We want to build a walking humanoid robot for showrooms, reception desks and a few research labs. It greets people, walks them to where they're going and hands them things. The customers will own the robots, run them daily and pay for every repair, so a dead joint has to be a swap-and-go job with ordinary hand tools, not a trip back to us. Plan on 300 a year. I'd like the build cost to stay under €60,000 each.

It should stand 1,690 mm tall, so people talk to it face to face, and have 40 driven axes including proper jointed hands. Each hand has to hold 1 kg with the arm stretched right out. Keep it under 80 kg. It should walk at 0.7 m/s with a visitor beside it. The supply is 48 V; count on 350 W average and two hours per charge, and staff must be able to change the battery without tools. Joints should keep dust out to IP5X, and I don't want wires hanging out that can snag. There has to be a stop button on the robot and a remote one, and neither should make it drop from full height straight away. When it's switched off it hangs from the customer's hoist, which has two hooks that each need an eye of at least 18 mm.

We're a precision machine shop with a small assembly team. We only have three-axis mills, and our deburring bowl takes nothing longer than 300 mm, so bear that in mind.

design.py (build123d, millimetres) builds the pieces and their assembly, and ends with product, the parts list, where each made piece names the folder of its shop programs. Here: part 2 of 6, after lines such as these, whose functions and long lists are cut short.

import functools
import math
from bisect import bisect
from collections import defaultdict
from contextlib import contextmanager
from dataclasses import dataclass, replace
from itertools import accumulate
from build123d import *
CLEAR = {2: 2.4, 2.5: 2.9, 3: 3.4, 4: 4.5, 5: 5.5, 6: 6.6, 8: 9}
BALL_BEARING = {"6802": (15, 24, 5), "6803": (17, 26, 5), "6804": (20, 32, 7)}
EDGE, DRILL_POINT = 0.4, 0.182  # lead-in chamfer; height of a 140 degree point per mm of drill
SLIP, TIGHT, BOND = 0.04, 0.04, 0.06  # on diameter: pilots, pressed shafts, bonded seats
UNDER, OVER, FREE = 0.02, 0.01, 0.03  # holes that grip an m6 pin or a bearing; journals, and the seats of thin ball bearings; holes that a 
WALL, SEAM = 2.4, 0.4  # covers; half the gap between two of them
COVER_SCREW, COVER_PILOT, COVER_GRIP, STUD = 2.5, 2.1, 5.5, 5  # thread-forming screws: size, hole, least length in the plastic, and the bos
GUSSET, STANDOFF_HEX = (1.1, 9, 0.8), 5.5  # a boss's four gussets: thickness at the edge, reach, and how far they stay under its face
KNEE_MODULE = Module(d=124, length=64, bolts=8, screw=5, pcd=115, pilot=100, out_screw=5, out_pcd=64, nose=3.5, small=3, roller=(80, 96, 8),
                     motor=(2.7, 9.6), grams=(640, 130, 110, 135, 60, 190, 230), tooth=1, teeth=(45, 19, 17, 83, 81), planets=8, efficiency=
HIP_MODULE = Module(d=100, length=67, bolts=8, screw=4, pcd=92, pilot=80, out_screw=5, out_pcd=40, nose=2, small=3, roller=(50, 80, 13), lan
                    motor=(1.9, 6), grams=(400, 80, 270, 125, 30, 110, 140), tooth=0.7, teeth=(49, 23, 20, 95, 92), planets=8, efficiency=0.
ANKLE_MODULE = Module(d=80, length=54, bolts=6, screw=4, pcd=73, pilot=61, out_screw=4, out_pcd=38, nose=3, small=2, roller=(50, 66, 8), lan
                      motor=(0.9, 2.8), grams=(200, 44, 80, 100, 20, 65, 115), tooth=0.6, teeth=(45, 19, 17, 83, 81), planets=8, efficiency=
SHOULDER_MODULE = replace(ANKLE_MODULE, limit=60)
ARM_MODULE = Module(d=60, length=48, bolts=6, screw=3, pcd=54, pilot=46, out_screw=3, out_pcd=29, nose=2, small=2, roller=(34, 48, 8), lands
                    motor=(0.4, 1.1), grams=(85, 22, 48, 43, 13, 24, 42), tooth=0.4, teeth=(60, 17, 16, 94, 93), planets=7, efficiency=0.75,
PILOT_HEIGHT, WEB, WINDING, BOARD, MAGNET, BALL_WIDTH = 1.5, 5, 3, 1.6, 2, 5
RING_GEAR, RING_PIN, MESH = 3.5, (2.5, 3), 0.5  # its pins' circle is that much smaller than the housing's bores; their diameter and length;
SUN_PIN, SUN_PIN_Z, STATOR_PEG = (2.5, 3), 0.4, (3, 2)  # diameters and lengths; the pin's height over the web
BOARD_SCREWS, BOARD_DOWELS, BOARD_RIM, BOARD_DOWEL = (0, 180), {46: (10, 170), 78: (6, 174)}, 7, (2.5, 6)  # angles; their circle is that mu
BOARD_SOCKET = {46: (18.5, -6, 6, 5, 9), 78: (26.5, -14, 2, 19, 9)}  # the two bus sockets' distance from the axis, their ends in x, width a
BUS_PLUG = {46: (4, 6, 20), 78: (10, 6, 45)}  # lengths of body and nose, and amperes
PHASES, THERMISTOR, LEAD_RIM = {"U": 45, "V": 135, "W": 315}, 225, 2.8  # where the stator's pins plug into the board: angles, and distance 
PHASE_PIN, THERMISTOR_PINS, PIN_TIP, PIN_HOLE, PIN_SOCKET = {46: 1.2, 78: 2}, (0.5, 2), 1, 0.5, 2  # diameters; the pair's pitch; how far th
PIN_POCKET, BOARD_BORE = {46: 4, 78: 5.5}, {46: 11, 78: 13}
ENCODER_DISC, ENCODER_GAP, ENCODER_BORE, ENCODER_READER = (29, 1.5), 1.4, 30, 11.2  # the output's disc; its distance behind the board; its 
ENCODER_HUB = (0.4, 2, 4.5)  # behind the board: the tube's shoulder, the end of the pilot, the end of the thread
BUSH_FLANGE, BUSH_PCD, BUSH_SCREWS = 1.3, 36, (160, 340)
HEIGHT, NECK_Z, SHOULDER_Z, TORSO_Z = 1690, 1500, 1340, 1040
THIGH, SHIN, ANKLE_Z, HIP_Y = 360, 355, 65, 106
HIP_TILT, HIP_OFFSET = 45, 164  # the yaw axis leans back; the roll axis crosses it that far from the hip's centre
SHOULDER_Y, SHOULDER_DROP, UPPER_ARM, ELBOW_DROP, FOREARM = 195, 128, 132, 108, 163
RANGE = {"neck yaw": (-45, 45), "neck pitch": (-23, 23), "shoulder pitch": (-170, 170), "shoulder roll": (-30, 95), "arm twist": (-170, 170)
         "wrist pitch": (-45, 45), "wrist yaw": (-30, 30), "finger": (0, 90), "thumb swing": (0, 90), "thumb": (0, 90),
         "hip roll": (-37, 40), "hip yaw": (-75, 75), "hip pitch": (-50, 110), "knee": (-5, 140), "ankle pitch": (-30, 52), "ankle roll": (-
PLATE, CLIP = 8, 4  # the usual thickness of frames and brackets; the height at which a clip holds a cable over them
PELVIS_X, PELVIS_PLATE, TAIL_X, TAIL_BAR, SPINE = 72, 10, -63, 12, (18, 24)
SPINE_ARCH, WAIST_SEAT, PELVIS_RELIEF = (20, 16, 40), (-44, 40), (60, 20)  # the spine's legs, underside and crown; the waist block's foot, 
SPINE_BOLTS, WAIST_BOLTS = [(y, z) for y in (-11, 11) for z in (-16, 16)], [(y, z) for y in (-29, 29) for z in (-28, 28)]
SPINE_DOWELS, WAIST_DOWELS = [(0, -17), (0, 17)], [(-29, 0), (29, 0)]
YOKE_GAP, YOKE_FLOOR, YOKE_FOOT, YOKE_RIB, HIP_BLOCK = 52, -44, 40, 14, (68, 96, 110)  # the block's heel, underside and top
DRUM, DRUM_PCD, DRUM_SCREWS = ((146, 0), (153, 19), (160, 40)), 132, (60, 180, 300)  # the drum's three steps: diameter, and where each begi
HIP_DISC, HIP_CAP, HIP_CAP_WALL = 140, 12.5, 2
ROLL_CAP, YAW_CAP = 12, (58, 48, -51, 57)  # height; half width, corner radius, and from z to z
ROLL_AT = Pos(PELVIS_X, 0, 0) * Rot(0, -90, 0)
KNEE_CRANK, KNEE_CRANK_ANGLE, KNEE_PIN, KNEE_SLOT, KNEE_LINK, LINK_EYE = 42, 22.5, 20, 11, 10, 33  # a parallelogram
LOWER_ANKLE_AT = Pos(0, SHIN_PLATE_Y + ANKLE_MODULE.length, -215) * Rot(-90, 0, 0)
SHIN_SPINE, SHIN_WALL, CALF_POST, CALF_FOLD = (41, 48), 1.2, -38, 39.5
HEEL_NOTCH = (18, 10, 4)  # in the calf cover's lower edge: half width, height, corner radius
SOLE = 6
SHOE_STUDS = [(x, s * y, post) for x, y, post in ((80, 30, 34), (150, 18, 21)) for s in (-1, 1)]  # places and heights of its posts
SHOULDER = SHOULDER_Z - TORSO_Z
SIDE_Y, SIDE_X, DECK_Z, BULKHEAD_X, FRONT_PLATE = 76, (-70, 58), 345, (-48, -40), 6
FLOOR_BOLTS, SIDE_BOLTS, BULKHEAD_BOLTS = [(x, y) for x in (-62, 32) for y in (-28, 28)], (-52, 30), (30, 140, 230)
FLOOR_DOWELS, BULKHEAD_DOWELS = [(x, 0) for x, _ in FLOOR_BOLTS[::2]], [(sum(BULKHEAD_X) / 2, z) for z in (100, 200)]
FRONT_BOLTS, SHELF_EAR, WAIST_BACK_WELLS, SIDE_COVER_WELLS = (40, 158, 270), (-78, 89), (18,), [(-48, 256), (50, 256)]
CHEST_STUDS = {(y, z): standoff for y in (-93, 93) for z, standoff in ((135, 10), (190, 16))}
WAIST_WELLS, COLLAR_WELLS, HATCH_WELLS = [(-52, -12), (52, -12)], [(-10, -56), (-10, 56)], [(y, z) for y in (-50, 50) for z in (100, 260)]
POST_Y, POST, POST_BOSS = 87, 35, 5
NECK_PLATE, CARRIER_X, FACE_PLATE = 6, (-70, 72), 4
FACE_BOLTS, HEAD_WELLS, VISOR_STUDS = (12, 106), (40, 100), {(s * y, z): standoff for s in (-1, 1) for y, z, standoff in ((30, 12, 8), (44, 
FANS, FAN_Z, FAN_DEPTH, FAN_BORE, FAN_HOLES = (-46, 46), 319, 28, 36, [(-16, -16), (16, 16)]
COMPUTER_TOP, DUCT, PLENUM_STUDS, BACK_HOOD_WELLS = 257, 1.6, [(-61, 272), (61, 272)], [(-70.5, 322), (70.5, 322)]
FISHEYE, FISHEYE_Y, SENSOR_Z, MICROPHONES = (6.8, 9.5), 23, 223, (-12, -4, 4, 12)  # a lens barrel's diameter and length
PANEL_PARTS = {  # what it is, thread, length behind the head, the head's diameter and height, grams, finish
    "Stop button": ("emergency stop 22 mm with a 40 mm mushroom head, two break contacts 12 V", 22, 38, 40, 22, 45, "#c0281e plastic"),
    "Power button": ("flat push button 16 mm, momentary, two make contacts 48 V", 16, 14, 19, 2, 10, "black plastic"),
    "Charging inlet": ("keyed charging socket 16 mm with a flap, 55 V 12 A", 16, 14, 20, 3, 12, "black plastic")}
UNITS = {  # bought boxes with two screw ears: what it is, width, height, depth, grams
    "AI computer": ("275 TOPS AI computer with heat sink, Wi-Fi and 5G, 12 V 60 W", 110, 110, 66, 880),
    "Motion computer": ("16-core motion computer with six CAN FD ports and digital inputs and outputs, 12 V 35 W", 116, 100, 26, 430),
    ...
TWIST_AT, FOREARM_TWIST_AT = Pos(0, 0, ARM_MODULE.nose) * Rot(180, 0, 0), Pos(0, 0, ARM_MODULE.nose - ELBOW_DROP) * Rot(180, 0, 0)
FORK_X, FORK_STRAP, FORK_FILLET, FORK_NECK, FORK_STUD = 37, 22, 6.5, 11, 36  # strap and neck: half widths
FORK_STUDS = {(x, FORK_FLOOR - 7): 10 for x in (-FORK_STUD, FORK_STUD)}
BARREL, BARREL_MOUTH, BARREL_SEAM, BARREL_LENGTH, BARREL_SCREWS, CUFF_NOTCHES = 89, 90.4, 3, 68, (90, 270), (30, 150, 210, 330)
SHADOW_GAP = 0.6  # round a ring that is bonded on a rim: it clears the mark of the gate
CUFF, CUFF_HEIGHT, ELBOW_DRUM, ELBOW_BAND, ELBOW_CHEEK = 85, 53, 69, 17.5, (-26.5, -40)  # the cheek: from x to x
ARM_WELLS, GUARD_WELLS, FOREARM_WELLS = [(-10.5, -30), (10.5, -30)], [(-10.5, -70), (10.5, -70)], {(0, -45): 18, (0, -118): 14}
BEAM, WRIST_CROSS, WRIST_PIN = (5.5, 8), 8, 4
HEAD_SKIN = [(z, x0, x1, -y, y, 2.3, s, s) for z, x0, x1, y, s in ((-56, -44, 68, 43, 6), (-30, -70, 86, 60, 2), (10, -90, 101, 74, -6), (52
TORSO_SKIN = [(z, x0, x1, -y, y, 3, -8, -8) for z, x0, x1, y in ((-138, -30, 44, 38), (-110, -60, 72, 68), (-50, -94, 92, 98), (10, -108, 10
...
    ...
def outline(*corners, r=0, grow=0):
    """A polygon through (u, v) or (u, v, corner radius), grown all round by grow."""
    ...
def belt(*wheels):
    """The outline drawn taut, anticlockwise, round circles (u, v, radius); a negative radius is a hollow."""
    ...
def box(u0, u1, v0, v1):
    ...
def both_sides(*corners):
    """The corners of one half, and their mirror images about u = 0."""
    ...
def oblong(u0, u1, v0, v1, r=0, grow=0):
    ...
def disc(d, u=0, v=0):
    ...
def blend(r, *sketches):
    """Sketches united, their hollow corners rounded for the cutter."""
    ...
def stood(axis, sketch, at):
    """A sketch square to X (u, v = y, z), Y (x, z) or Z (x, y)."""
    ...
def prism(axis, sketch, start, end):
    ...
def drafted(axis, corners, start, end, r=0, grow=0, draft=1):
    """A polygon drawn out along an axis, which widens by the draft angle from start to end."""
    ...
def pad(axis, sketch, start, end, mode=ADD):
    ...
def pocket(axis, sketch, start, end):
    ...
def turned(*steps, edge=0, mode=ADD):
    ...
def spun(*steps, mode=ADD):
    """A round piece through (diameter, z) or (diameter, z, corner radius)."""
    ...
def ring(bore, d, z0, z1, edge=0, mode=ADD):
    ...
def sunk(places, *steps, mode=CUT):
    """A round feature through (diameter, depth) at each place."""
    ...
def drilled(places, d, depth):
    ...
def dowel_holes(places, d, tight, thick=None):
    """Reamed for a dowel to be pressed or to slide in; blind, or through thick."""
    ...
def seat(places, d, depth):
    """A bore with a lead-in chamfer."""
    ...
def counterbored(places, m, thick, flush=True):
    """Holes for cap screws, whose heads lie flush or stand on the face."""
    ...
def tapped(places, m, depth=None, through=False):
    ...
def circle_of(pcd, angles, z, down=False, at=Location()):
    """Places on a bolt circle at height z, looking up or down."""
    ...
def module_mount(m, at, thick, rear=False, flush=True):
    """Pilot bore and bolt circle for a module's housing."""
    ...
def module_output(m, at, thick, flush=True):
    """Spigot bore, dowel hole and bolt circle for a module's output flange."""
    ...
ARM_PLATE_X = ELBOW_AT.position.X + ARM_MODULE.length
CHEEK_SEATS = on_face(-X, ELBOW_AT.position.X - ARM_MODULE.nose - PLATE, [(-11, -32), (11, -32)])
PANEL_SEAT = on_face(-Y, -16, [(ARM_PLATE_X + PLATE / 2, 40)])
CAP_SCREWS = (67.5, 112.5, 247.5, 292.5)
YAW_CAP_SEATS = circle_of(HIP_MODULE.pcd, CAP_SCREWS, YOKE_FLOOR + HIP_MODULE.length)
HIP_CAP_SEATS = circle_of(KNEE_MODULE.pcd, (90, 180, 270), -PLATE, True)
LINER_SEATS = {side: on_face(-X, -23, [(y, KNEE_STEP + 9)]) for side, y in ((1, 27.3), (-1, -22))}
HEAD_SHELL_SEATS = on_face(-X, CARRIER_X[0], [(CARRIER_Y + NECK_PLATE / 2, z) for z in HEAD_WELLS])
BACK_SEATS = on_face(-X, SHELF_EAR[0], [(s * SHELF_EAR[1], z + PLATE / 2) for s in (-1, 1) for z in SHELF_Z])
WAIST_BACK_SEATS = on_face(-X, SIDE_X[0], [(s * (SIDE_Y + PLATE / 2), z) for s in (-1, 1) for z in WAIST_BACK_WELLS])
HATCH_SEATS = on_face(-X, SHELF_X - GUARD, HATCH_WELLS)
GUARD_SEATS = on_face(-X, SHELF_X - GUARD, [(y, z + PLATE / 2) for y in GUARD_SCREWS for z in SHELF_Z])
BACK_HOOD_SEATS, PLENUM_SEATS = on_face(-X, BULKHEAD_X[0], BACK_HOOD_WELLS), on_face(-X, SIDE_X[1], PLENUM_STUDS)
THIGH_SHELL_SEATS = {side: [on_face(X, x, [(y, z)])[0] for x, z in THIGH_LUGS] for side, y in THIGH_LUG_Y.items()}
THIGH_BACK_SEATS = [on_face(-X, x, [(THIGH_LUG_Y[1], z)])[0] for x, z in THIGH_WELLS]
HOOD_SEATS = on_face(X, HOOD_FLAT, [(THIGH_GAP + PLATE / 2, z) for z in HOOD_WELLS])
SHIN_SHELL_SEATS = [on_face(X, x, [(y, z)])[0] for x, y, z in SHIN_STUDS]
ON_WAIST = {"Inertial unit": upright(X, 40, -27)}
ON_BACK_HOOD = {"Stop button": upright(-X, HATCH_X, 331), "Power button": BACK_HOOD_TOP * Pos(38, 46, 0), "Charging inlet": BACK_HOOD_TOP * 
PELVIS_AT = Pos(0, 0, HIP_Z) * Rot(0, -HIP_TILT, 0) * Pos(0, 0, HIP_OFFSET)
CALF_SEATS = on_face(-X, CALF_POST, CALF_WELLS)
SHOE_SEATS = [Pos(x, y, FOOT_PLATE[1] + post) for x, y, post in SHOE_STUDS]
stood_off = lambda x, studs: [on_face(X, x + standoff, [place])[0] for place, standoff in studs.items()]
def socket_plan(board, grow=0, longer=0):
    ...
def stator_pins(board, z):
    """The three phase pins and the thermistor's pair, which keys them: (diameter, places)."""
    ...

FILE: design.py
@piece
def make_cable_tube(m):
    """Turns with the output: it shields the cable from the rotor and carries the output encoder's disc, behind the board and away from the rotor's magnet. Flange and disc each stop on a shoulder."""
    front, (shoulder, pilot, end) = m.z_flange + BALL_WIDTH + 1, (m.z_cover - depth for depth in ENCODER_HUB)
    with BuildPart() as p:
        turned((m.way, m.nose + 2), (m.journal + TIGHT, m.nose + 2), (m.journal + TIGHT, front), (m.tube, front), (m.tube, shoulder), (m.journal, shoulder), (m.journal, end), (m.way, end), edge=0.3)
        thread(Pos(0, 0, pilot), m.journal, pilot - end, male=True)
    return p.part


@piece
def make_encoder_disc(m):
    """Its hub centres on the cable tube, and is screwed to the shoulder with a pin spanner and a removable thread-locker. The board's back is z = 0."""
    (shoulder, pilot, end), (d, thick) = ENCODER_HUB, ENCODER_DISC
    with BuildPart() as p:
        turned((m.journal + UNDER, -shoulder), (m.tube + 2, -shoulder), (m.tube + 2, -ENCODER_GAP), (d, -ENCODER_GAP), (d, -ENCODER_GAP - thick), (m.tube + 2, -ENCODER_GAP - thick), (m.tube + 2, -end),
               (m.journal, -end), (m.journal, -pilot), (m.journal + UNDER, -pilot))
        drilled(circle_of(m.tube + 4.5, (0, 180), -ENCODER_GAP), 1.6, thick)
        thread(Pos(0, 0, -pilot), m.journal, end - pilot)
    return p.part


@piece
def make_cable_bush(m):
    """Closes the rear cover over the encoder's disc, steadies its hub, and keeps the cable off the tube's edge."""
    deep, hub = (m.z_cover - depth - m.z_back for depth in (ENCODER_GAP + ENCODER_DISC[1] + 0.5, ENCODER_HUB[2] + 0.4))
    with BuildPart() as p:
        pad(Z, blend(3, disc(ENCODER_BORE + 1.4), belt(*[(*polar(BUSH_PCD / 2, a), 2.8) for a in BUSH_SCREWS])), -BUSH_FLANGE, 0)
        ring(ENCODER_BORE - 2.5, ENCODER_BORE - 0.15, 0, deep)
        ring(0, m.tube + 5, 0, deep)
        turned((0, deep), (m.tube + 2.4, deep), (m.tube + 2.4, hub), (m.way, hub), (m.way, 0.5 - BUSH_FLANGE), (m.way + 1, -BUSH_FLANGE), (0, -BUSH_FLANGE), mode=CUT)
        drilled(circle_of(BUSH_PCD, BUSH_SCREWS, 0), CLEAR[2], BUSH_FLANGE)
    return p.part


@piece
def make_stator(m):
    """Potted. A peg clocks it in the housing, and its windings and thermistor end in pins that plug into the driver board."""
    d, bore, length = m.stator
    top, end = m.z_stator, m.z_stator - length
    with BuildPart() as p:
        ring(bore, d - BOND, end + WINDING, top - WINDING)
        ring(bore + 2, d - 4, end, top, edge=1)
        sunk(circle_of((d + bore) / 2, [0], top + STATOR_PEG[1]), (STATOR_PEG[0] - 0.8, 0), (STATOR_PEG[0], 0.4), (STATOR_PEG[0], STATOR_PEG[1] + 1.5), mode=ADD)
        for angle in (*PHASES.values(), THERMISTOR):
            pad(Z, Rot(0, 0, angle) * oblong(m.board / 2 - LEAD_RIM - 2, d / 2 - 2.3, -3, 3), end, end + WINDING - 1)
        for size, places in stator_pins(m.board, end):
            sunk(places, (size, 0), (size, end - m.z_cover + PIN_TIP - size / 2), (0.4 * size, end - m.z_cover + PIN_TIP), mode=ADD)
    return p.part


@piece
def make_rotor(m):
    with BuildPart() as p:
        ring(m.rotor_bore, m.stator[1] - 1, m.z_stator - m.stator[2] + WINDING, m.z_stator - WINDING)
    return p.part


@piece
def make_ring_gear(m):
    """The fixed ring. It is bonded in, its pins take the torque, and its sleeve backs the crossed-roller bearing."""
    top = m.z_step - MESH / 2
    with BuildPart() as p:
        turned((m.circles[3], m.z_web), (m.gear - BOND - 2 * EDGE, m.z_web), (m.gear - BOND, m.z_web + EDGE), (m.gear - BOND, m.z_roller), (m.lands[1], m.z_roller), (m.lands[1], top), (m.circles[3], top))
        sunk(circle_of(m.ring_pins, m.angles, m.z_web), (RING_PIN[0] - SLIP, 0), (RING_PIN[0] - SLIP, RING_PIN[1]), mode=ADD)
    return p.part


@piece
def make_sun(m):
    """Slides cold onto the shaft, with retaining compound, until its slot takes the drive pin. Its hub spaces the inner rings of the rotor's two bearings."""
    bore, back, slot = m.shaft + SLIP, m.z_web - 1, (SUN_PIN[0] + FREE) / 2
    with BuildPart() as p:
        turned((bore + 0.6, back), (m.shaft + 2.4, back), (m.shaft + 2.4, m.z_flange), (bore, m.z_flange), (bore, back + 0.3))
        ring(m.shaft + 1, m.circles[0], m.z_web + MESH, m.z_step - MESH / 2)
        pocket(X, belt((0, back, slot), (0, m.z_web + SUN_PIN_Z + 0.3, slot)), 0, m.shaft / 2 + 1.6)
    return p.part


@piece
def make_carrier(m):
    sun, large, small = m.circles[:3]
    top, step = m.z_cup - MESH, m.z_step - MESH / 2
    with BuildPart() as p:
        ring(m.shaft + 2.4 + BOND, sun + large, step + 0.1, m.z_cup - 0.1)
        sunk(circle_of(sun + large, [360 * k / m.planets for k in range(m.planets)], top), (small - MESH, 0), (small - MESH, top - step), (large - MESH, top - step), (large - MESH, top - m.z_web - MESH), mode=ADD)
    return p.part


@piece
def make_output_ring(m):
    """A toothed cup. It clamps the crossed-roller bearing's inner ring, and drives the flange by coiled spring pins, which sit without play and yield to the scatter of the holes' places."""
    bore, d, rim = BALL_BEARING[m.ball][1] - 3, m.lands[1] - 0.8, m.z_step + MESH / 2
    with BuildPart() as p:
        turned((bore, m.z_flange), (m.roller[0] - SLIP, m.z_flange), (m.roller[0] - SLIP, m.z_roller), (m.collar, m.z_roller), (m.collar, m.z_roller - 0.3), (d, m.z_roller - 0.3), (d, rim),
               (m.circles[4], rim), (m.circles[4], m.z_cup), (m.shaft + 3.4, m.z_cup), (m.shaft + 3.4, m.z_flange - 0.6), (bore, m.z_flange - 0.6))
        drilled(circle_of(m.out_pcd, m.pinned, m.z_flange), m.pin - UNDER, m.z_flange - m.z_cup)
        tapped(circle_of(m.out_pcd, m.between, m.z_flange), m.tie, m.z_flange - m.z_cup, through=True)
    return p.part


@piece
def make_driver_board(d):
    with BuildPart() as p:
        ring(BOARD_BORE[d], d, 0, BOARD)
        drilled(circle_of(d - BOARD_RIM, BOARD_SCREWS, BOARD), 2.2, BOARD)
        dowel_holes(circle_of(d - BOARD_RIM, BOARD_DOWELS[d], BOARD), BOARD_DOWEL[0], False, BOARD)
        for size, places in stator_pins(d, BOARD):
            drilled(places, size + PIN_HOLE, BOARD)
    return p.part


def pin_socket_size(d, pitch=0):
    """Width, length, and the length of the soldered foot at each end."""
    foot = max(d, 0.9)
    return d + 1.4, pitch + d + 1.6 + 2 * foot, foot


@piece
def make_pin_socket(d, pitch=0):
    """A surface-mount spring socket that one of the stator's pins, or a pair, passes through."""
    wide, long, _ = pin_socket_size(d, pitch)
    with BuildPart() as p:
        pad(Z, oblong(-wide / 2, wide / 2, -long / 2, long / 2), 0, PIN_SOCKET)
        seat(on_face(Z, PIN_SOCKET, {(0, -pitch / 2), (0, pitch / 2)}), d, PIN_SOCKET)
    return p.part


def plug_nose(board, mode):
    """Keyed by one round end."""
    _, x0, x1, wide, high = BOARD_SOCKET[board]
    keyed = lambda u0, u1, v0, v1: outline((u0, v0), (u1, v0, 1.5), (u1, v1, 1.5), (u0, v1))
    if board > 60:
        pad(X, keyed(2.5 - wide / 2, wide / 2 - 2.5, 1 - high, -2.5), x1 - BUS_PLUG[board][1], x1, mode)
    else:
        pad(Z, keyed(x0 + 1.5, x1 - 0.8, 0.8 - wide / 2, wide / 2 - 0.8), -high, BUS_PLUG[board][1] - high, mode)


@piece
def make_bus_socket(board):
    with BuildPart() as p:
        pad(Z, socket_plan(board), -BOARD_SOCKET[board][4], 0)
        plug_nose(board, CUT)
    return p.part


@piece
def make_bus_plug(board):
    """The leads leave it flat along the rear cover."""
    _, _, x1, wide, high = BOARD_SOCKET[board]
    with BuildPart() as p:
        if board > 60:
            pad(X, oblong(-wide / 2, wide / 2, -high, -1.8, 1), x1, x1 + BUS_PLUG[board][0])
        else:
            pad(Z, socket_plan(board), -high - BUS_PLUG[board][0], -high)
        plug_nose(board, ADD)
    return p.part


# ---------------------------------------------------------------- sculpted bodies
def arch(row, side, lean, inset):
    """Points round one half of a section, from seam to seam. It leans in from the seams by the slope lean, for draft."""
    _, x0, x1, y0, y1, n, xa, xb = row
    fine = []
    for k in range(801):
        t = math.pi * k / 800
        seam = (xb if k <= 400 else xa) + side * inset
        high = (x1 if side > 0 else x0) - seam
        nx = max(2, n * abs(high) / ((x1 - x0) / 2))
        rise = abs(math.sin(t)) ** (2 / nx) * (0 < k < 800)
        half = (y1 - y0) / 2 - min(lean * abs(high), 0.3 * (y1 - y0)) * rise
        fine.append(complex(seam + high * rise, (y0 + y1) / 2 + half * math.copysign(abs(math.cos(t)) ** (2 / n), math.cos(t)) * (k != 400)))
    steps = [b - a for a, b in zip(fine, fine[1:])]
    length = sum(map(abs, steps))
    run = [0, *accumulate(abs(b) + 0.1 * length * abs(b / abs(b) - a / abs(a)) for a, b in zip(steps[:1] + steps, steps))]
    spots = [(bisect(run, s := run[-1] * k / 16) - 1, s) for k in range(1, 16)]
    return [fine[0], *(fine[i] + steps[i] * (s - run[i]) / (run[i + 1] - run[i]) for i, s in spots), fine[-1]]


def section(row, side, lean, inset, tilt):
    """Half a section, closed along its seams; its plane tilts so that the ends of a body have draft."""
    z, _, _, y0, y1, _, xa, xb = row
    flat = arch(row, side, lean, inset)
    lifted = lambda c: Vector(c.real, c.imag, tilt * side * (c.real - c.imag * (xb - xa) / (y1 - y0)))
    points = [lifted(c - flat[0]) + Vector(flat[0].real, flat[0].imag, z) for c in flat]
    ways = [lifted(complex(side * way, -lean)).normalized() * abs(step) for way, step in ((1, flat[1] - flat[0]), (-1, flat[-1] - flat[-2]))]
    back = [points[-1], *(p + lifted(complex(-10 * side)) for p in (points[-1], points[0]) if inset < 0), points[0]]
    return Wire([Edge.make_spline(points, ways, parameters=list(range(17)), scale=False), *map(Edge.make_line, back, back[1:])])


def rounded(row, depth, how):
    """Rows that close an end over depth: a "dome", a "cheek" that leans in, a "drum" with round shoulders, or a "heel" that stays tall."""
    z, x0, x1, y0, y1, n, xa, xb = row
    x, y, rows = (x0 + x1) / 2, (y0 + y1) / 2, []
    for f in (0.12, 0.2, 0.3, 0.4, 0.5, 0.6, 0.7, 0.8, 0.87, 0.93, 0.97, 0.99, 1):
        fx, fy = {"dome": (f, f), "cheek": (f, 1 - 0.16 * (1 - f)), "drum": (f, 1 - 0.8 * max(0, 0.6 - f) ** 1.5), "heel": (1 - 1.3 * (1 - f) ** 4, f)}[how]
        rows.append((z + depth * (1 - math.sqrt(1 - f * f)), x + (x0 - x) * fx, x + (x1 - x) * fx, y + (y0 - y) * fy, y + (y1 - y) * fy, n, x + (xa - x) * fx, x + (xb - x) * fx))
    return rows


def even(rows):
    """Rows at even steps, on curves that pass through the given ones and never overshoot them."""
    steps = [math.hypot(b[0] - a[0], max(abs(v - u) for u, v in zip(a[1:5], b[1:5]))) for a, b in zip(rows, rows[1:])]
    rates = [[(v - u) / h for u, v in zip(a, b)] for a, b, h in zip(rows, rows[1:], steps)]
    slopes = [rates[0], *([2 * p * q / (p + q) if p * q > 0 else 0 for p, q in zip(a, b)] for a, b in zip(rates, rates[1:])), rates[-1]]
    out, count = [], min(max(round(sum(steps) / 16), 16), 36)
    for i in range(count):
        s, k = i * sum(steps) / (count - 1), 0
        while k < len(steps) - 1 and s > steps[k]:
            s, k = s - steps[k], k + 1
        t, h = s / steps[k], steps[k]
        out.append([(1 + 2 * t) * (1 - t) ** 2 * a + t * (1 - t) ** 2 * h * p + t * t * (3 - 2 * t) * b + t * t * (t - 1) * h * q for a, b, p, q in zip(rows[k], rows[k + 1], slopes[k], slopes[k + 1])])
    return out


def steepness(rows, k, column):
    a, b = rows[max(k - 1, 0)], rows[min(k + 1, len(rows) - 1)]
    return math.hypot(1, (b[column] - a[column]) / (b[0] - a[0]))


def laid(rows, wall, start, end):
    """The rows of a body, or of the room that a wall leaves in it. An end is open (None), "shut", or (depth, how) rounded."""
    rows = [(r[0], *(r[i] + wall * steepness(rows, k, i) * (1 if i % 2 else -1) for i in range(1, 5)), *r[5:]) for k, r in enumerate(rows)]
    for way, how in ((1, start), (-1, end)):
        first, *rest = rows[::way]
        if how == "shut":
            closing = [tuple(a + (b - a) * wall / abs(rest[0][0] - first[0]) for a, b in zip(first, rest[0]))]
        elif how:
            closing = rounded((first[0] + way * wall, *first[1:]), way * (how[0] - wall), how[1])
        else:
            closing = [(first[0] - way * (wall > 0), *first[1:])]
        rows = (closing + rest)[::way]
    return even(rows)


def half(rows, side, wall=0, start=None, end=None, draft=2, past=1):
    """The half of a smooth body along z that lies on the +x or -x side of its seams; with wall, the room inside it, which reaches past them."""
    rows = laid(rows, wall, start, end)
    leans = [math.tan(math.radians(draft)) * min(max(steepness(rows, k, 3), steepness(rows, k, 4)), 4) for k in range(len(rows))]
    tilts = [0.015 * (rows[0][0] + rows[-1][0] - 2 * r[0]) / (rows[-1][0] - rows[0][0]) for r in rows]
    return Solid.make_loft([section(r, side, lean, -past if wall > 0 else SEAM, tilt) for r, lean, tilt in zip(rows, leans, tilts)])


def whole(rows, wall=0, start=None, end=None):
    """A smooth body along z, all round."""
    loops = [[Vector(c.real, c.imag, r[0]) for c in arch(r, 1, 0, 0) + arch(r, -1, 0, 0)[-2:0:-1]] for r in laid(rows, wall, start, end)]
    return Solid.make_loft([Wire([Edge.make_spline(points, periodic=True, parameters=list(range(33)))]) for points in loops])


def eased(body, way, r):
    """The body with the edges of its farthest flat face in that direction rounded."""
    return body.fillet(r, body.faces().filter_by(GeomType.PLANE).sort_by(Axis((0, 0, 0), way))[-1].edges())


def longest(face):
    return face.edges().sort_by(SortBy.LENGTH)[-1:]


def flank(rows, wall=0):
    """The +y half of a body."""
    return Rot(0, 0, 90) * half([(z, y0, y1, -x1, -x0, n, 0, 0) for z, x0, x1, y0, y1, n, _, _ in rows], 1, wall, draft=0)


def gussets(at, depth):
    """Two crossed ribs with draft, which slope from a boss down to the wall."""
    thick, reach, under = GUSSET
    rib = Solid.make_loft([stood(Z, oblong(-long, long, -thick / 2, thick / 2, grow=0.01 * z), z).outer_wire() for long, z in ((STUD / 2 - 0.5, under), (reach, under + reach - 2), (reach, depth))], ruled=True)
    return [at * Rot(0, 0, turn) * rib for turn in (0, 90)]


def shell(outer, room, trims=(), studs=(), wells=(), keep=None, proud=0, screw=3):
    """A moulded cover. Studs are short, gusseted bosses for thread-forming screws, cored down to the wall; wells take a screw from outside. Both stand at places that look toward the wall;
    proud is how far the wells reach past the seam."""
    add(outer)
    if keep:
        add(keep, mode=KEEP)
    reach = lambda at: max((p - at.position).dot(Axis(at).direction) for p, _ in room.find_intersection_points(Axis(at)))
    cone = lambda at, d, start, end, draft=0.013: at * Solid.make_cone(d / 2, d / 2 + draft * (end - start), end - start, Plane.XY.offset(start))
    bosses = [cone(at * Rot(0, 0, 45), STUD, 0, reach(at) + 15, 0.009).fuse(*gussets(at, reach(at) + 14)) for at in studs] + [cone(at, 7 + screw, 0, reach(at) + 25) for at in wells]
    add(room.cut(*bosses) if bosses else room, mode=CUT)
    if proud:
        add([cone(at, 10, 0, proud + 15) for at in wells])
    holes = [cone(at, COVER_PILOT + 0.1, 0, reach(at), -0.009) for at in studs] + [cone(at, 3.6 + screw, WALL, reach(at) + 30).fuse(at * Solid.make_cylinder(CLEAR[screw] / 2, WALL + 1)) for at in wells]
    for tools in (holes, *trims):
        if tools:
            add(tools, mode=CUT)


def tub(corners, r, start, end, wall=0, axis=X, draft=3, edge=5):
    """A drafted box from its open rim at start to its rounded top at end; with wall, the room inside it."""
    way = math.copysign(1, end - start)
    block = drafted(axis, corners, start - way * bool(wall), end - way * wall, r, -wall, -draft)
    return block.fillet(edge - wall, block.faces().sort_by(Axis((0, 0, 0), axis * way))[-1].edges())


# ---------------------------------------------------------------- covers of head and torso
def head_half(side, **fixings):
    nape = prism(Y, outline((-130, -70), (20, -70), (8, -52), (-20, -38), (-130, -28)), -100, 100)
    shell(*(half(HEAD_SKIN, side, wall, end=(96, "dome")) for wall in (0, WALL)), [nape], **fixings)


@piece
def make_visor():
    with BuildPart() as p:
        head_half(1, studs=stood_off(CARRIER_X[1] + FACE_PLATE, VISOR_STUDS))
    return p.part


@piece
def make_head_shell():
    with BuildPart() as p:
        head_half(-1, wells=HEAD_SHELL_SEATS)
    return p.part


@functools.cache
def torso_half(side):
    return [half(TORSO_SKIN, side, wall, "shut", "shut") for wall in (0, WALL)]


def waist_zone(grow):
    return prism(Y, outline(*WAIST_LINE, (-150, -160), (140, -160), grow=grow), -170, 170)


def torso_openings(side, neck_z):
    arms = [prism(Y, outline(*SHOULDER_OPENING), 70 * s, 170 * s) for s in (-1, 1)]
    return [waist_zone(SEAM), *arms, drafted(X, both_sides((46, neck_z, 14), (98, 366, 10), (106, 392)), -20 * side, 130 * side)]


CHEST_SLOT = both_sides((36, SENSOR_Z - 5, 30), (76, 192, 60), (105, 143, 0), (108.5, 143, 0), (78.5, 195, 60), (38, SENSOR_Z + 5, 30))


@piece
def make_chest_shell():
    """The crown of the arched slot takes the sensor window; its open legs let the speaker's sound out."""
    with BuildPart() as p:
        shell(*torso_half(1), [torso_openings(1, 334), drafted(X, CHEST_SLOT, 40, 115, draft=0.6)], studs=stood_off(SIDE_X[1] + FRONT_PLATE, CHEST_STUDS))
    return p.part


@piece
def make_sensor_window():
    """The fisheye lenses stand through it, and the microphones listen between them"""
    with BuildPart() as p:
        shell(*torso_half(1), keep=drafted(X, CHEST_SLOT, 40, 115, grow=-0.05, draft=0.6))
        pad(X, oblong(-38, 38, 200, 240), 90, 115, KEEP)
        drilled(on_face(X, 115, [(-FISHEYE_Y, SENSOR_Z), (FISHEYE_Y, SENSOR_Z)]), FISHEYE[0] + 0.7, 20)
        drilled(on_face(X, 115, [(y, SENSOR_Z) for y in MICROPHONES]), 1.5, 20)
    return p.part


@piece
def make_back_shell():
    with BuildPart() as p:
        shell(*torso_half(-1), [torso_openings(-1, 348), [drafted(X, box(*HATCH[:3], FAN_Z + 20), -80, -130, 12, 0.6)]], wells=BACK_SEATS)
    return p.part


@piece
def make_waist_front():
    hips = prism(Y, outline((-20, -12), (34, -74, 10), (-20, -132)), -170, 170)
    outer, room = torso_half(1)
    with BuildPart() as p:
        shell(outer, room.fillet(WALL / 2, longest(room.faces().sort_by(Axis.Z)[0])), [hips, drafted(X, box(-28, 28, -42, -28), 70, 110, 6)], wells=on_face(X, SIDE_X[1] + FRONT_PLATE, WAIST_WELLS), keep=waist_zone(-SEAM))
    return p.part


@piece
def make_waist_back():
    hips = prism(Y, outline((10, 2), (-48, -1, 10), (-140, -93), (-140, -160), (10, -160)), -170, 170)
    with BuildPart() as p:
        shell(*torso_half(-1), [hips], wells=WAIST_BACK_SEATS, keep=waist_zone(-SEAM))
    return p.part


@piece
def make_side_cover():
    """Closes the torso round the shoulder's drive."""
    rows = TORSO_SKIN[4:]
    bore = Solid.make_cone(43, 44, 60, Plane((0, 100, SHOULDER), z_dir=Y))
    tip = prism(X, outline((80, 278), (117, 280), (104, 318), (104, 336), (118, 352), (80, 354)), 42, 90)  # blunts the edge under the chest shell
    with BuildPart() as p:
        shell(flank(rows, 2), flank(rows, 2 + WALL), [bore, tip], wells=on_face(Y, SIDE_Y + PLATE, SIDE_COVER_WELLS), keep=drafted(Y, SHOULDER_OPENING, 80, 150, grow=-0.4, draft=-0.7))
    return p.part


@piece
def make_collar():
    """Black polycarbonate that passes infrared: the lidar looks out through its closed, rounded throat."""
    skirt = prism(X, outline(*both_sides((52, 329), (106, 358), (130, 358), (130, 300))), -130, 130)
    nape = prism(Y, outline((-20, 300), (-30, 341), (-130, 341), (-130, 300)), -130, 130)
    rim = prism(Z, disc(90), COLLAR_TOP, COLLAR_TOP + 40)
    posts = [Solid.make_cone(9, 10, 50, Plane((0, y, 345))) for y in (-POST_Y, POST_Y)]

    def skin(wall):
        cone, throat = whole(COLLAR_SKIN, wall), whole(THROAT_SKIN, wall, end=(16, "dome"))
        both = cone.fuse(throat).solid()
        return both.fillet(THROAT_BLEND + wall, new_edges(cone, throat, combined=both))

    with BuildPart() as p:
        shell(skin(0), skin(WALL), [skirt, nape, posts, rim], wells=on_face(Z, DECK_Z + PLATE, COLLAR_WELLS))
    return p.part


@piece
def make_battery_hatch():
    """Screwed to the battery guard, with which it comes off."""
    y0, y1, z0, z1 = HATCH
    top = drafted(X, box(2 * y0, 2 * y1, z1 + 0.5, z1 + 60), -96, HATCH_X - 1)
    with BuildPart() as p:
        shell(*(tub(box(y0, y1, z0, z1 + 30), 12, -98, HATCH_X, wall, draft=2, edge=8) for wall in (0, WALL)), [top], wells=HATCH_SEATS)
        drilled([at * Pos(0, 0, 6) for at in GUARD_SEATS], 9, 6)
    return p.part


@piece
def make_back_hood():
    """The top of the backpack. Its ducts lead the fans' air out to two grilles, and it carries stop button, power button and charging inlet"""
    low, side, face, high = HATCH[3] + 0.5, HATCH[1] - 1.5, BULKHEAD_X[0], FAN_Z + 19.5
    profile = (-70, low), (HATCH_X, low), (HATCH_X, BACK_HOOD_Z, 8.5), (-70, BACK_HOOD_Z + (-70 - HATCH_X) * math.tan(math.radians(BACK_HOOD_SLOPE)))
    duct = lambda mouth, end: ((mouth, FAN_Z - 19.5), (-60, FAN_Z - 19.5), (-90, low), (end, low), (end, high), (mouth, high))
    with BuildPart() as p:
        for wall, mode in ((0, ADD), (BACK_HOOD_WALL, CUT)):
            block = prism(Y, outline(*profile, grow=-wall), wall - side, side - wall)
            add(block.fillet(8 - wall, [e for e in block.edges() if abs(e.center().Y) > 70 and e.center().X < -80 and e.center().Z > low + 5]), mode=mode)
        add(Pos(-0.6, 0, 0.3) * torso_half(-1)[0], mode=CUT)
        pocket(Y, oblong(-75, -60, low - 1, 400), -side, side)
        for y in FANS:
            pad(Y, outline(*duct(face, HATCH_X)), y - 21, y + 21)
        sunk([at * Pos(0, 0, face - HATCH_X - 2) for at in BACK_HOOD_SEATS], (10, 0), (10, face - HATCH_X - 2), mode=ADD)
        for y in FANS:
            pocket(Y, outline(*duct(face + 5, HATCH_X), grow=-DUCT), y - 21 + DUCT, y + 21 - DUCT)
            add([prism(X, oblong(y + u - 3.2, y + u + 3.2, low + 2, high - 2, 2), HATCH_X - 1, HATCH_X + 3) for u in range(-16, 17, 8)], mode=CUT)
        sunk([at * Pos(0, 0, 110) for at in BACK_HOOD_SEATS], (6.6, 0), (6.6, 110 - WALL), (CLEAR[3], 110 - WALL), (CLEAR[3], 110))
        for name, at in ON_BACK_HOOD.items():
            drilled([at * Pos(0, 0, 1)], PANEL_PARTS[name][1] + 0.4, BACK_HOOD_WALL + 2)
    return p.part

@piece
def make_plenum():
    """Stands over the fins of both computers, and leads the air that rises through them to the fans"""
    face, side, top = BULKHEAD_X[1] + FAN_DEPTH + 0.3, 67, FAN_Z + 21
    profile = (-2, COMPUTER_TOP + 0.3), (46, COMPUTER_TOP + 0.3), (46, 300, 20), (22, top, 12), (face, top), (face, FAN_Z - 21), (-2, FAN_Z - 31)
    notch = lambda grow: prism(Z, oblong(-30, 8, -24, 24, 8, grow), FAN_Z - 26 - grow, top + 1)  # the neck's cables rise here
    with BuildPart() as p:
        pad(Y, outline(*profile), -side, side)
        add(notch(0), mode=CUT)
        sunk([at * Pos(0, 0, 13) for at in PLENUM_SEATS], (7, 0), (7, 13), mode=ADD)
        add(prism(Y, outline(*profile, grow=-DUCT), DUCT - side, side - DUCT).cut(notch(DUCT)), mode=CUT)
        pocket(Z, oblong(0, 44, -52, 52, 3), COMPUTER_TOP, COMPUTER_TOP + 3)
        drilled([at * Pos(0, 0, FAN_DEPTH + 3) for at in FAN_PLACES], FAN_BORE, 3)
        drilled([at * Pos(*hole, FAN_DEPTH + 3.5) for at in FAN_PLACES for hole in FAN_HOLES], 6.5, 3.5)
        drilled([at * Pos(0, 0, 11) for at in PLENUM_SEATS], COVER_PILOT, 11)
    return p.part


# ---------------------------------------------------------------- covers of the legs
@piece
def make_roll_cap():
    """Covers the plugs and the cable loop behind the hip roll module."""
    d, height = HIP_MODULE.d, ROLL_CAP
    with BuildPart() as p:
        cups = [Solid.make_cone(d / 2 - wall, d / 2 - wall - 0.03 * height, height - wall) for wall in (0, WALL)]
        outer, room = (cup.fillet(r, cup.edges().sort_by(Axis.Z)[-1:]) for cup, r in zip(cups, (5, 5 - WALL)))
        flutes = lambda grow, z: [Rot(0, 0, a) * drafted(Z, box(HIP_MODULE.pcd / 2 - 4.2, d, -4.2, 4.2), z, height + 1, 4, grow) for a in CAP_SCREWS]
        add(outer)
        add(room.cut(*flutes(1.6, 0)), mode=CUT)
        add(flutes(0, WALL), mode=CUT)
        drilled(circle_of(HIP_MODULE.pcd, CAP_SCREWS, WALL), CLEAR[4], WALL)
        pocket(X, outline(*both_sides((8, -1), (7, min(height - 5, 24), 3))), 40, d)
    return p.part


@piece
def make_yaw_cap():
    """One smooth housing over the hip yaw module, its plugs and the yoke's floor; the yoke's wall and ear close its two ends."""
    end = lambda r, z: belt((0, 0, r + 0.6), (-YOKE_FOOT - 0.6, z, 0), (-YOKE_FOOT - 2, -60, 0), (YOKE_FOOT + 2, -60, 0), (YOKE_FOOT + 0.6, z, 0))
    ends = [prism(X, end(31, YOKE_FLOOR + YOKE_RIB + 0.6), 20, 70), prism(X, end(21, YOKE_FLOOR - 1), -20, -70)]
    side, corner, foot, top = YAW_CAP
    with BuildPart() as p:
        shell(*(tub(box(-side, side, -side, side), corner, foot, top, wall, Z, 1.2, 10) for wall in (0, WALL)), [ends, prism(X, outline(*both_sides((9, 20), (7, 44, 4))), 40, 70)], wells=YAW_CAP_SEATS, screw=4)
    return p.part


@piece
def make_hip_drum():
    """A bell of three rounded steps round the hip pitch module; z runs outward from the hip plate."""
    length, (small, _), *steps = KNEE_MODULE.length - 2, *DRUM
    rises = [corner for (before, _), (d, z) in zip(DRUM, steps) for corner in ((before / 2 + 0.5, z - 4, 3), (d / 2, z, 8))]
    side = (0, 0), (small / 2, 0, 4), *rises, (steps[-1][0] / 2 + 0.5, length + WALL), (0, length + WALL)
    with BuildPart() as p:
        section = (outline(*side) - outline(*side, grow=-WALL)) & oblong(KNEE_MODULE.d / 2 + 0.5, small, 0, length - 0.2)
        revolve(Plane.XZ * section.faces()[0], Axis.Z)
        drilled(circle_of(DRUM_PCD, DRUM_SCREWS, WALL), CLEAR[3], WALL)
        pocket(X, outline(*both_sides((36.5, -1), (34.6, 44, 3))), 40, small)
    return p.part


@piece
def make_hip_cap():
    """The drum's inner end, over the hip plate, in whose groove it holds the leads. Its dome is low, so that the hips pass each other as they yaw."""
    d, wall = DRUM[0][0], HIP_CAP_WALL
    side = lambda inset: outline((0, inset - SEAM), (d / 2 - inset, inset - SEAM), (d / 2 - 0.2 - inset, inset - PLATE - wall - 0.4, 3.2 - inset), (24, inset - HIP_CAP, 400), (0, inset - HIP_CAP))
    arm = prism(X, outline(*both_sides((45, 2), (43, -PLATE - 0.3))), 45, d)
    with BuildPart() as p:
        shell(*(Solid.revolve(Plane.XZ * side(inset), 360, Axis.Z) for inset in (0, wall)), [arm], wells=HIP_CAP_SEATS)
    return p.part


@functools.cache
def thigh_half(side):
    return [half(THIGH_SKIN, side, wall, end=(80, "drum"), draft=1.5, past=3 if side > 0 else 4) for wall in (0, WALL)]


def hood_zone(grow):
    return drafted(X, (*HOOD_LINE, (-70, 110)), -80, 100, grow=grow)


def knee_line():
    return prism(Y, Pos(0, -THIGH) * outline(*KNEE_LINE, (-110, -60), (90, -60)), -70, 110)


@piece
def make_thigh_shell():
    with BuildPart() as p:
        shell(*thigh_half(1), [[hood_zone(SEAM), knee_line()], Pos(0, 0, -THIGH) * drafted(X, both_sides(*KNEE_ARCH), 0, 80)], studs=THIGH_SHELL_SEATS[1] + THIGH_SHELL_SEATS[-1])
    return p.part


@piece
def make_thigh_hood():
    """It hugs the hip drum from below."""
    r = DRUM[-1][0] / 2 + 4.5
    drum = prism(Y, belt((0, 0, r), (r + 24, -14, 0), (r + 24, 110, 0), (-r - 24, 110, 0)), -80, -17.5)
    drum = Rot(0, 0, -0.7) * drum.fillet(8, drum.faces().sort_by(Axis.Y)[-1].edges())
    with BuildPart() as p:
        shell(*thigh_half(1), [drum], wells=HOOD_SEATS, keep=hood_zone(-SEAM))
    return p.part


@piece
def make_thigh_back():
    """Its two broad cheeks wrap the knee and lap over the shin. It is open toward the hip drum, and to the liner."""
    drum = Rot(0, 0, 1) * prism(Y, outline((-120, -56), (-70, -62, 30), (-40, -82, 50), (110, -86), (110, 110), (-120, 110)), -80, -14)
    calf = Rot(0, 0, -1) * prism(Y, Pos(0, -THIGH) * outline((-44, -60), (-42, 55, 100), (-25, 118, 60), (-27, 154, 30), (-75, 192), (-150, 195), (-150, -60)), -80, 42)
    crown = prism(Z, outline((10, -20), (-4.5, -20), (-12, 48), (-24, 100), (10, 100)), 76, 90)  # keeps the seam's edge thick enough to fill
    with BuildPart() as p:
        shell(*thigh_half(-1), [[drum, knee_line()], calf, crown], wells=THIGH_BACK_SEATS)
    return p.part


@piece
def make_knee_liner():
    """Closes the hollow of the knee, where the calf folds in; the link comes through its slot as the knee bends"""
    slot = drafted(X, both_sides((KNEE_LINK / 2 + 1.2, -300), (KNEE_LINK / 2 + 1.2, -186, 3)), -20, -80)
    with BuildPart() as p:
        shell(half(LINER_SKIN, -1), half(LINER_SKIN, -1, WALL), [slot], wells=LINER_SEATS[1] + LINER_SEATS[-1])
    return p.part


@piece
def make_thigh_pad():
    with BuildPart() as p:
        pad(Y, belt((-30, -3, 26), (-9, -72, 26)), 60, 110)
        add(Pos(0, PAD, 0) * thigh_half(1)[0], mode=KEEP)
        add(Pos(0, 0.05, 0) * thigh_half(1)[0], mode=CUT)
    return p.part


@piece
def make_shin_shell():
    top = prism(Y, outline((70, 30), (42, 27, 8), (14, -14, 40), (-10, -40, 60), (-70, -92), (-70, 50), (70, 50)), -60, 60)
    outer = prism(Y, outline((-70, -105), (-34, -150, 30), (2, -190, 30), (14, -320), (-70, -320)), 0, 60)
    inner = prism(Y, outline(*SHIN_WING), -60, 0)
    with BuildPart() as p:
        shell(half(SHIN_SKIN, 1), half(SHIN_SKIN, 1, WALL), [top, outer, inner], studs=SHIN_SHELL_SEATS)
    return p.part


@piece
def make_calf_cover():
    """One taper from the calf to the ankle, round the back and the inside of the shin. The two cranks come out of its sides, and a notch clears the heel's lug when the toes point down."""
    lower, r = LOWER_ANKLE_AT.position.Z, ANKLE_MODULE.d / 2 + 1
    slope = lambda wall: Rot(0, -RANGE["knee"][1], 0) * prism(X, oblong(-60, 60, 0, 200), -CALF_FOLD - wall, 60)  # lies against the liner when the knee is fully bent
    upper_crank = drafted(X, ((-60, -186), (-32.2, -184, 4), (-32.2, -60), (-60, -60)), -20, -70, draft=0.6).intersect(prism(Y, outline((-80, -190), (-32, -187, 6), (-21, -152), (-21, -60), (-80, -60)), -70, 0)).solids()
    lower_crank = prism(Y, belt((0, lower, r), (40, lower - r - 6, 0), (40, lower + r + 6, 0)), 0, 60)
    (y, height, corner), edge = HEEL_NOTCH, CALF_SKIN[0][0]
    heel = drafted(X, ((-y, edge - height), (y, edge - height), (y, edge + height, corner), (-y, edge + height, corner)), -10, -40)

    def skin(wall):
        body = half(CALF_SKIN, -1, wall, past=3).cut(slope(wall)).solid()
        return body.fillet(WALL + 2 - wall, longest(next(f for f in body.faces().filter_by(GeomType.PLANE) if 0.3 < f.normal_at().Z < 0.9)))

    with BuildPart() as p:
        shell(skin(0), skin(WALL), [upper_crank, lower_crank, heel], wells=CALF_SEATS, keep=prism(Y, outline(*SHIN_WING, grow=-2 * SEAM), -60, 60))
    return p.part


SHOE_AT, SHOE_ENDS = Plane((0, 0, SOLE - ANKLE_Z), Z, X).location, ((24, "heel"), (52, "dome"))


@piece
def make_shoe():
    opening = prism(Y, outline((-90, -17), (22, -17, 20), (52, 14), (-90, 14)), -60, 60)
    with BuildPart() as p:
        shell(*(SHOE_AT * half(SHOE_SKIN, 1, wall, *SHOE_ENDS) for wall in (0, WALL)), [opening], studs=SHOE_SEATS)
    return p.part


@piece
def make_sole():
    with BuildPart() as p:
        pad(Z, belt((-48, -13, 26), (141, 0, 51), (-48, 13, 26)), 0, SOLE)
        drilled(on_face(Z, SOLE, [stud[:2] for stud in SHOE_STUDS]), 7, SOLE)  # the shoe's screws come out through these
    return p.part


# ---------------------------------------------------------------- covers of the arms
def barrel_gap():
    """Where the shoulder's bracket comes through."""
    return drafted(Z, box(-60, -20, -27, 27), -10, 70, 2)


@piece
def make_barrel_cap():
    """The rear end of the barrel, over the roll module's plugs; z runs forward from the back of its bracket."""
    inside, lap = BARREL - 2 * WALL, BARREL - WALL - 0.1
    with BuildPart() as p:
        spun((0, -6.5), (58, -6.5, 3), (63, -WALL, 1.2), (BARREL - 0.3, -WALL, 3), (BARREL, BARREL_SEAM), (lap, BARREL_SEAM), (lap, BARREL_SEAM + 2.5), (inside + 0.2, BARREL_SEAM + 2.5), (inside, 0, 1.2),
             (60, 0, 2), (55, WALL - 6.5, 1.2), (0, WALL - 6.5))
        drilled(circle_of(SHOULDER_MODULE.pcd, BARREL_SCREWS, 0), CLEAR[3], WALL)
        add(barrel_gap(), mode=CUT)
    return p.part


@piece
def make_shoulder_barrel():
    """Round the shoulder roll module, lapped onto the cap."""
    lap = BARREL - WALL
    with BuildPart() as p:
        turned((lap, BARREL_SEAM), (BARREL, BARREL_SEAM), (BARREL_MOUTH, BARREL_LENGTH), (BARREL_MOUTH - 2 * WALL, BARREL_LENGTH), (BARREL - 2 * WALL, BARREL_SEAM + 2.7), (lap, BARREL_SEAM + 2.7))
        add(barrel_gap(), mode=CUT)
    return p.part


@piece
def make_barrel_ring():
    """Closes the barrel's front round the fork's hub; its lip goes into the barrel."""
    lip = BARREL_MOUTH - 2 * WALL - 0.2
    with BuildPart() as p:
        spun((52, 3.2), (BARREL_MOUTH - 0.06, 3.2, 0.8), (BARREL_MOUTH, SHADOW_GAP), (BARREL_MOUTH - 3.2, SHADOW_GAP), (BARREL_MOUTH - 3.6, 0), (lip, 0), (lip - 0.1, -2.5), (lip - 2.6, -2.5), (lip - 2.8, 1.2, 1), (52, 1.2))
        add(barrel_gap(), mode=CUT)
    return p.part


@piece
def make_shoulder_shell(side):
    """Flares from the arm into two round cheeks. The outer half wraps round the front, so that its seam lies toward the chest."""
    notch = drafted(X, box(*SHOULDER_NOTCH), -30, 60, 12, draft=0.7) if side > 0 else drafted(X, both_sides(*ARMPIT), 8, -60, 7)
    crown = prism(Z, outline((-7, -70), (10, -70), (10, -20), (-7, -20)), 43, 60)  # keeps the inner half's edge thick enough to fill
    fixings = {"studs": stood_off(FORK_NECK, FORK_STUDS)} if side > 0 else {"wells": on_face(-X, -FORK_NECK, FORK_STUDS)}
    with BuildPart() as p:
        shell(*(half(SHOULDER_SKIN, side, wall, end=(44, "cheek")) for wall in (0, WALL)), [notch] + [crown] * (side < 0), **fixings)
    return p.part


def elbow_line(side):
    """Room for the forearm as the elbow bends."""
    slant = drafted(X, (CROOK[0], *ARM_EDGE[side], (60, -12, 0), (60, -60, 0), (-62, -60, 0)), -2 * side, 60 * side, draft=0.6)
    return [Pos(0, 0, -UPPER_ARM) * cut for cut in (slant, prism(Y, outline(*both_sides(*CROOK_POINT)), -60, -20))]


def guard_zone(grow):
    return Rot(0, 2, 0) * prism(X, outline((-60, -24), (60, -74), (60, -190), (-60, -190), grow=grow), -70, 40)


@piece
def make_arm_shell():
    """The outer half of the upper arm, with the raised boss over the elbow."""
    boss = lambda wall: Pos(0, 4, 0) * eased(drafted(X, both_sides((8, -160), (18, -104)), 46 - wall, 36 - wall, 5, -3 - wall / 2, 30), X, 1.6 - wall / 3)
    with BuildPart() as p:
        shell(*(half(ARM_SKIN, 1, wall).fuse(boss(wall)) for wall in (0, WALL)), elbow_line(1), studs=on_face(X, ARM_PLATE_X + PLATE, ARM_WELLS + GUARD_WELLS))
    return p.part


@piece
def make_arm_inner_shell():
    with BuildPart() as p:
        shell(half(ARM_SKIN, -1), half(ARM_SKIN, -1, WALL), [*elbow_line(-1), guard_zone(SEAM)], wells=on_face(-X, ARM_PLATE_X, ARM_WELLS), proud=ARM_PLATE_X)
    return p.part


@piece
def make_elbow_guard():
    with BuildPart() as p:
        shell(half(ARM_SKIN, -1), half(ARM_SKIN, -1, WALL), elbow_line(-1), wells=on_face(-X, ARM_PLATE_X, GUARD_WELLS), keep=guard_zone(-SEAM), proud=ARM_PLATE_X)
    return p.part


@piece
def make_elbow_panel():
    """Closes the crook: a pointed scoop that flows into a drum round the elbow's module. It lies inside the rims of the arm's shells; its origin is the elbow."""
    r, (front, top, _) = ELBOW_DRUM / 2, CROOK[0]
    profile = lambda y, z, hollow, wall: belt((20, top, 0), (front + 1.2 * wall, top, 0), (y, z, -hollow - wall), (0, 0, r - wall), (40, 0, 0))
    scoop = lambda wall: Solid.make_loft([stood(X, profile(*hollow, wall), x).outer_wire() for x, hollow in CROOK_HOLLOW.items()])
    trims = [prism(X, oblong(-15, 50, -40, 120), -50, 50), drafted(Y, box(-60, ELBOW_CHEEK[0] + 0.5, -60, 51), 0, -50, 3)]
    with BuildPart() as p:
        shell(scoop(0), scoop(WALL), trims, wells=PANEL_SEAT, keep=drafted(Y, both_sides((60, -60), (60, 55), (9, 93, 25)), 0, -70, draft=-1))
        add(Pos(0, 0, UPPER_ARM) * whole(ARM_SKIN, WALL + 1.4), mode=KEEP)
    return p.part


@piece
def make_elbow_cheek():
    """The drum's inner end. It turns with the forearm, and covers the elbow's bracket down to the cuff."""
    r, (rim, face), foot = ELBOW_DRUM / 2, ELBOW_CHEEK, FOREARM_TWIST_AT.position.Z + CUFF_HEIGHT + SEAM
    plan = lambda inset: belt((0, 0, r - inset), (0, foot - 10, 23 - inset))
    cups = [Solid.make_loft([stood(X, plan(wall + lean), x).outer_wire() for x, lean in ((rim + bool(wall), 0), (face + wall, 0.5))], ruled=True) for wall in (0, WALL)]
    end = drafted(X, box(-r, r, foot - 40, foot), rim + 2, face - 1)
    with BuildPart() as p:
        shell(*(cup.fillet(5 - wall, cup.faces().sort_by(Axis.X)[0].edges()) for cup, wall in zip(cups, (0, WALL))), [end], wells=CHEEK_SEATS)
    return p.part


@piece
def make_elbow_band():
    """The black shoulder over the cuff, into which its lip goes; the elbow's bracket comes through its side."""
    lip = CUFF - 2 * WALL - 0.5
    with BuildPart() as p:
        spun((0, ELBOW_BAND), (40, ELBOW_BAND, 20), (CUFF - 2.1, 5, 4), (CUFF - 2, SHADOW_GAP), (CUFF - 3.2, SHADOW_GAP), (CUFF - 3.6, 0), (lip, 0), (lip - 0.3, -2.5), (lip - 2.8, -2.5), (lip - 3.2, 3.8, 3), (39, ELBOW_BAND - WALL, 17.6), (0, ELBOW_BAND - WALL))
        add(drafted(Z, ((-60, -40), (ELBOW_CHEEK[0] + SEAM, -40), (ELBOW_CHEEK[0] + SEAM, 40), (-60, 40)), -3, ELBOW_BAND + 1), mode=CUT)
    return p.part


@piece
def make_cuff():
    """Round the forearm twist module, on whose front face it is screwed."""
    with BuildPart() as p:
        spun((47, 0), (47, WALL), (73, WALL, 1), (CUFF - 2, -34, 150), (CUFF, -CUFF_HEIGHT), (CUFF - 2 * WALL, -CUFF_HEIGHT), (CUFF - 2 - 2 * WALL, -34, 150), (73.6 - 2 * WALL, 0, 1.2))
        drilled(circle_of(ARM_MODULE.pcd, BARREL_SCREWS, WALL), CLEAR[3], WALL)
        for angle in CUFF_NOTCHES:  # for the module's button screws
            pocket(Z, Rot(0, 0, angle) * belt((0, 0, 3.3), (ARM_MODULE.pcd / 2, 0, 3.3)), 0, WALL)
    return p.part


@piece
def make_forearm_shell(side):
    """It ends over the wrist in a rounded tongue."""
    fixings = {"studs": stood_off(BEAM[0], FOREARM_WELLS)} if side > 0 else {"wells": on_face(-X, -BEAM[0], FOREARM_WELLS)}
    with BuildPart() as p:
        shell(half(FOREARM_SKIN, side), half(FOREARM_SKIN, side, WALL), keep=drafted(X, both_sides(*FOREARM_TONGUE, (44, 10)), -2 * side, 40 * side, draft=-1), **fixings)
    return p.part


@piece
def make_forearm_pad():
    """Lies over the seam of the forearm's shells; x points away from the arm."""
    with BuildPart() as p:
        pad(X, outline(*both_sides((18, -139, 13), (21, -14, 8))), 15, 50)
        for lift, mode in ((PAD, KEEP), (0.05, CUT)):
            add(Pos(lift, 0, 0) * Rot(0, 0, -90) * flank(FOREARM_SKIN), mode=mode)
    return p.part


# ---------------------------------------------------------------- pelvis and hips
def ear_places(name, at):
    return [at * Pos(s * (UNITS[name][1] / 2 + 5), 0, 0) for s in (-1, 1)]


def unit_holes(units, thick=None):
    for name, at in units.items():
        tapped(ear_places(name, at), 3, thick, through=bool(thick))


@piece
def make_pelvis_plate():
    """Its lower edge is hollowed for the hip caps."""
    r, back, (reach, hollow) = HIP_MODULE.d / 2 + 1, PELVIS_X - PELVIS_PLATE, PELVIS_RELIEF
    with BuildPart() as p:
        pad(X, belt((-HIP_Y, 0, r), *[(y, WAIST_SEAT[0] - hollow, -hollow) for y in (-reach, reach)], (HIP_Y, 0, r)), back, PELVIS_X)
        for y in (-HIP_Y, HIP_Y):
            module_mount(HIP_MODULE, Pos(0, y, 0) * ROLL_AT, PELVIS_PLATE)
        counterbored(on_face(X, PELVIS_X, SPINE_BOLTS), 6, PELVIS_PLATE)
        counterbored(on_face(-X, back, WAIST_BOLTS), 6, PELVIS_PLATE)
        dowel_holes(on_face(X, PELVIS_X, SPINE_DOWELS), 8, False, PELVIS_PLATE)
        dowel_holes(on_face(X, PELVIS_X, WAIST_DOWELS), 6, True, PELVIS_PLATE)
    return p.part


@piece
def make_pelvis_spine():
    """An arch, under which a hip block swings as its leg rolls inward."""
    front, (leg, under, crown) = PELVIS_X - PELVIS_PLATE, SPINE_ARCH
    with BuildPart() as p:
        pad(Y, outline((TAIL_X, -SPINE[1]), (front, -SPINE[1]), (front, crown), (TAIL_X, crown, 12)), -SPINE[0], SPINE[0])
        pocket(Y, oblong(TAIL_X + leg, front - leg, -2 * SPINE[1], under, 10), -SPINE[0], SPINE[0])
        tapped(on_face(X, front, SPINE_BOLTS) + on_face(-X, TAIL_X, SPINE_BOLTS), 6)
        dowel_holes(on_face(X, front, SPINE_DOWELS) + on_face(-X, TAIL_X, SPINE_DOWELS), 8, True)
    return p.part


@piece
def make_tail_bar():
    with BuildPart() as p:
        pad(X, belt((-HIP_Y, 0, 16), (0, -4, 20), (HIP_Y, 0, 16), (0, 4, 20)), TAIL_X - TAIL_BAR, TAIL_X)
        counterbored(on_face(-X, TAIL_X - TAIL_BAR, SPINE_BOLTS), 6, TAIL_BAR)
        dowel_holes(on_face(X, TAIL_X, SPINE_DOWELS), 8, False, TAIL_BAR)
        seat(on_face(X, TAIL_X, [(-HIP_Y, 0), (HIP_Y, 0)]), 16, TAIL_BAR)
    return p.part


@piece
def make_tail_pin():
    with BuildPart() as p:
        turned((8, -TAIL_BAR), (16 + TIGHT, -TAIL_BAR), (16 + TIGHT, 0), (23.5, 0), (23.5, 2), (20 - FREE, 2), (20 - FREE, 9), (8, 9), edge=EDGE)  # the bearing slides on: the roll module alone holds the yoke endwise
    return p.part


@piece
def make_waist_block():
    """Stands on the slanted pelvis plate and carries the torso's floor."""
    slant = Pos(0, 0, -TORSO_Z) * PELVIS_AT
    low, high = ((slant * Pos(PELVIS_X, 0, z)).position for z in WAIST_SEAT)
    with BuildPart() as p:
        pad(Y, outline((low.X, low.Z, 3), (40, -50, 10), (40, 0), (-76, 0), (high.X, high.Z, 3)), -38, 38)
        pocket(Y, outline((-24, -78), (26, -34), (22, -19), (-66, -19), (-68, -34), r=9.5), -38, 38)
        tapped([slant * at for at in on_face(-X, PELVIS_X, WAIST_BOLTS)] + on_face(Z, 0, FLOOR_BOLTS), 6)
        sunk([slant * at for at in on_face(-X, PELVIS_X, WAIST_DOWELS)], (6 + FREE, 0), (6 + FREE, 10), (0, 11.8))
        dowel_holes(on_face(Z, 0, FLOOR_DOWELS), 6, True)
        unit_holes(ON_WAIST)
    return p.part


YOKE_HUB, YOKE_BOLTS = PELVIS_X - HIP_MODULE.nose - YOKE_GAP, [(y, YOKE_FLOOR - PLATE / 2) for y in (-26, 0, 26)]
YOKE_PLUGS = [on_face(Y * s, s * (HIP_MODULE.d / 2 + 0.5), [(0, YOKE_FLOOR - PLATE / 2)])[0] for s in (1, -1)]  # for the zeroing jig; a screw plugs the outboard one
YOKE_DOWELS = [(y, YOKE_FLOOR - PLATE / 2) for y in (-35, 35)]
HIP_YAW_AT = Pos(0, 0, HIP_OFFSET + YOKE_FLOOR) * Rot(180, 0, 0)
HIP_HUB = HIP_OFFSET + YOKE_FLOOR - HIP_MODULE.nose - HIP_BLOCK[1]


@piece
def make_hip_yoke():
    """Swings between the roll module and the tail bearing, and carries the yaw module."""
    with BuildPart() as p:
        pad(Z, blend(10, disc(HIP_MODULE.d + 2), oblong(-YOKE_GAP, YOKE_GAP + PLATE, -YOKE_FOOT, YOKE_FOOT)), YOKE_FLOOR - PLATE, YOKE_FLOOR)
        pad(Z, (oblong(34, YOKE_GAP + PLATE, -YOKE_FOOT, YOKE_FOOT) - disc(HIP_MODULE.d + 2)).faces()[0], YOKE_FLOOR, YOKE_FLOOR + YOKE_RIB)
        pad(X, belt((0, 0, 31), (-YOKE_FOOT, YOKE_FLOOR + YOKE_RIB, 0), (YOKE_FOOT, YOKE_FLOOR + YOKE_RIB, 0)), YOKE_GAP, YOKE_GAP + PLATE)
        pad(X, disc(62), YOKE_GAP, PELVIS_X - HIP_MODULE.nose)
        module_output(HIP_MODULE, ROLL_AT, YOKE_HUB)
        module_mount(HIP_MODULE, Pos(0, 0, -HIP_OFFSET) * HIP_YAW_AT, PLATE)
        pocket(X, oblong(-2.6, 2.6, 0, 40), YOKE_GAP, YOKE_GAP + PLATE)
        tapped(on_face(-X, -YOKE_GAP, YOKE_BOLTS), 4)
        add([at * prism(Z, oblong(-10, 10, -10, 10), 0, 1) for at in YOKE_PLUGS], mode=CUT)
        tapped(YOKE_PLUGS, 4, 6.3)  # the drill stops short of the pilot bore
        dowel_holes(on_face(-X, -YOKE_GAP, YOKE_DOWELS), 4, True)
    return p.part
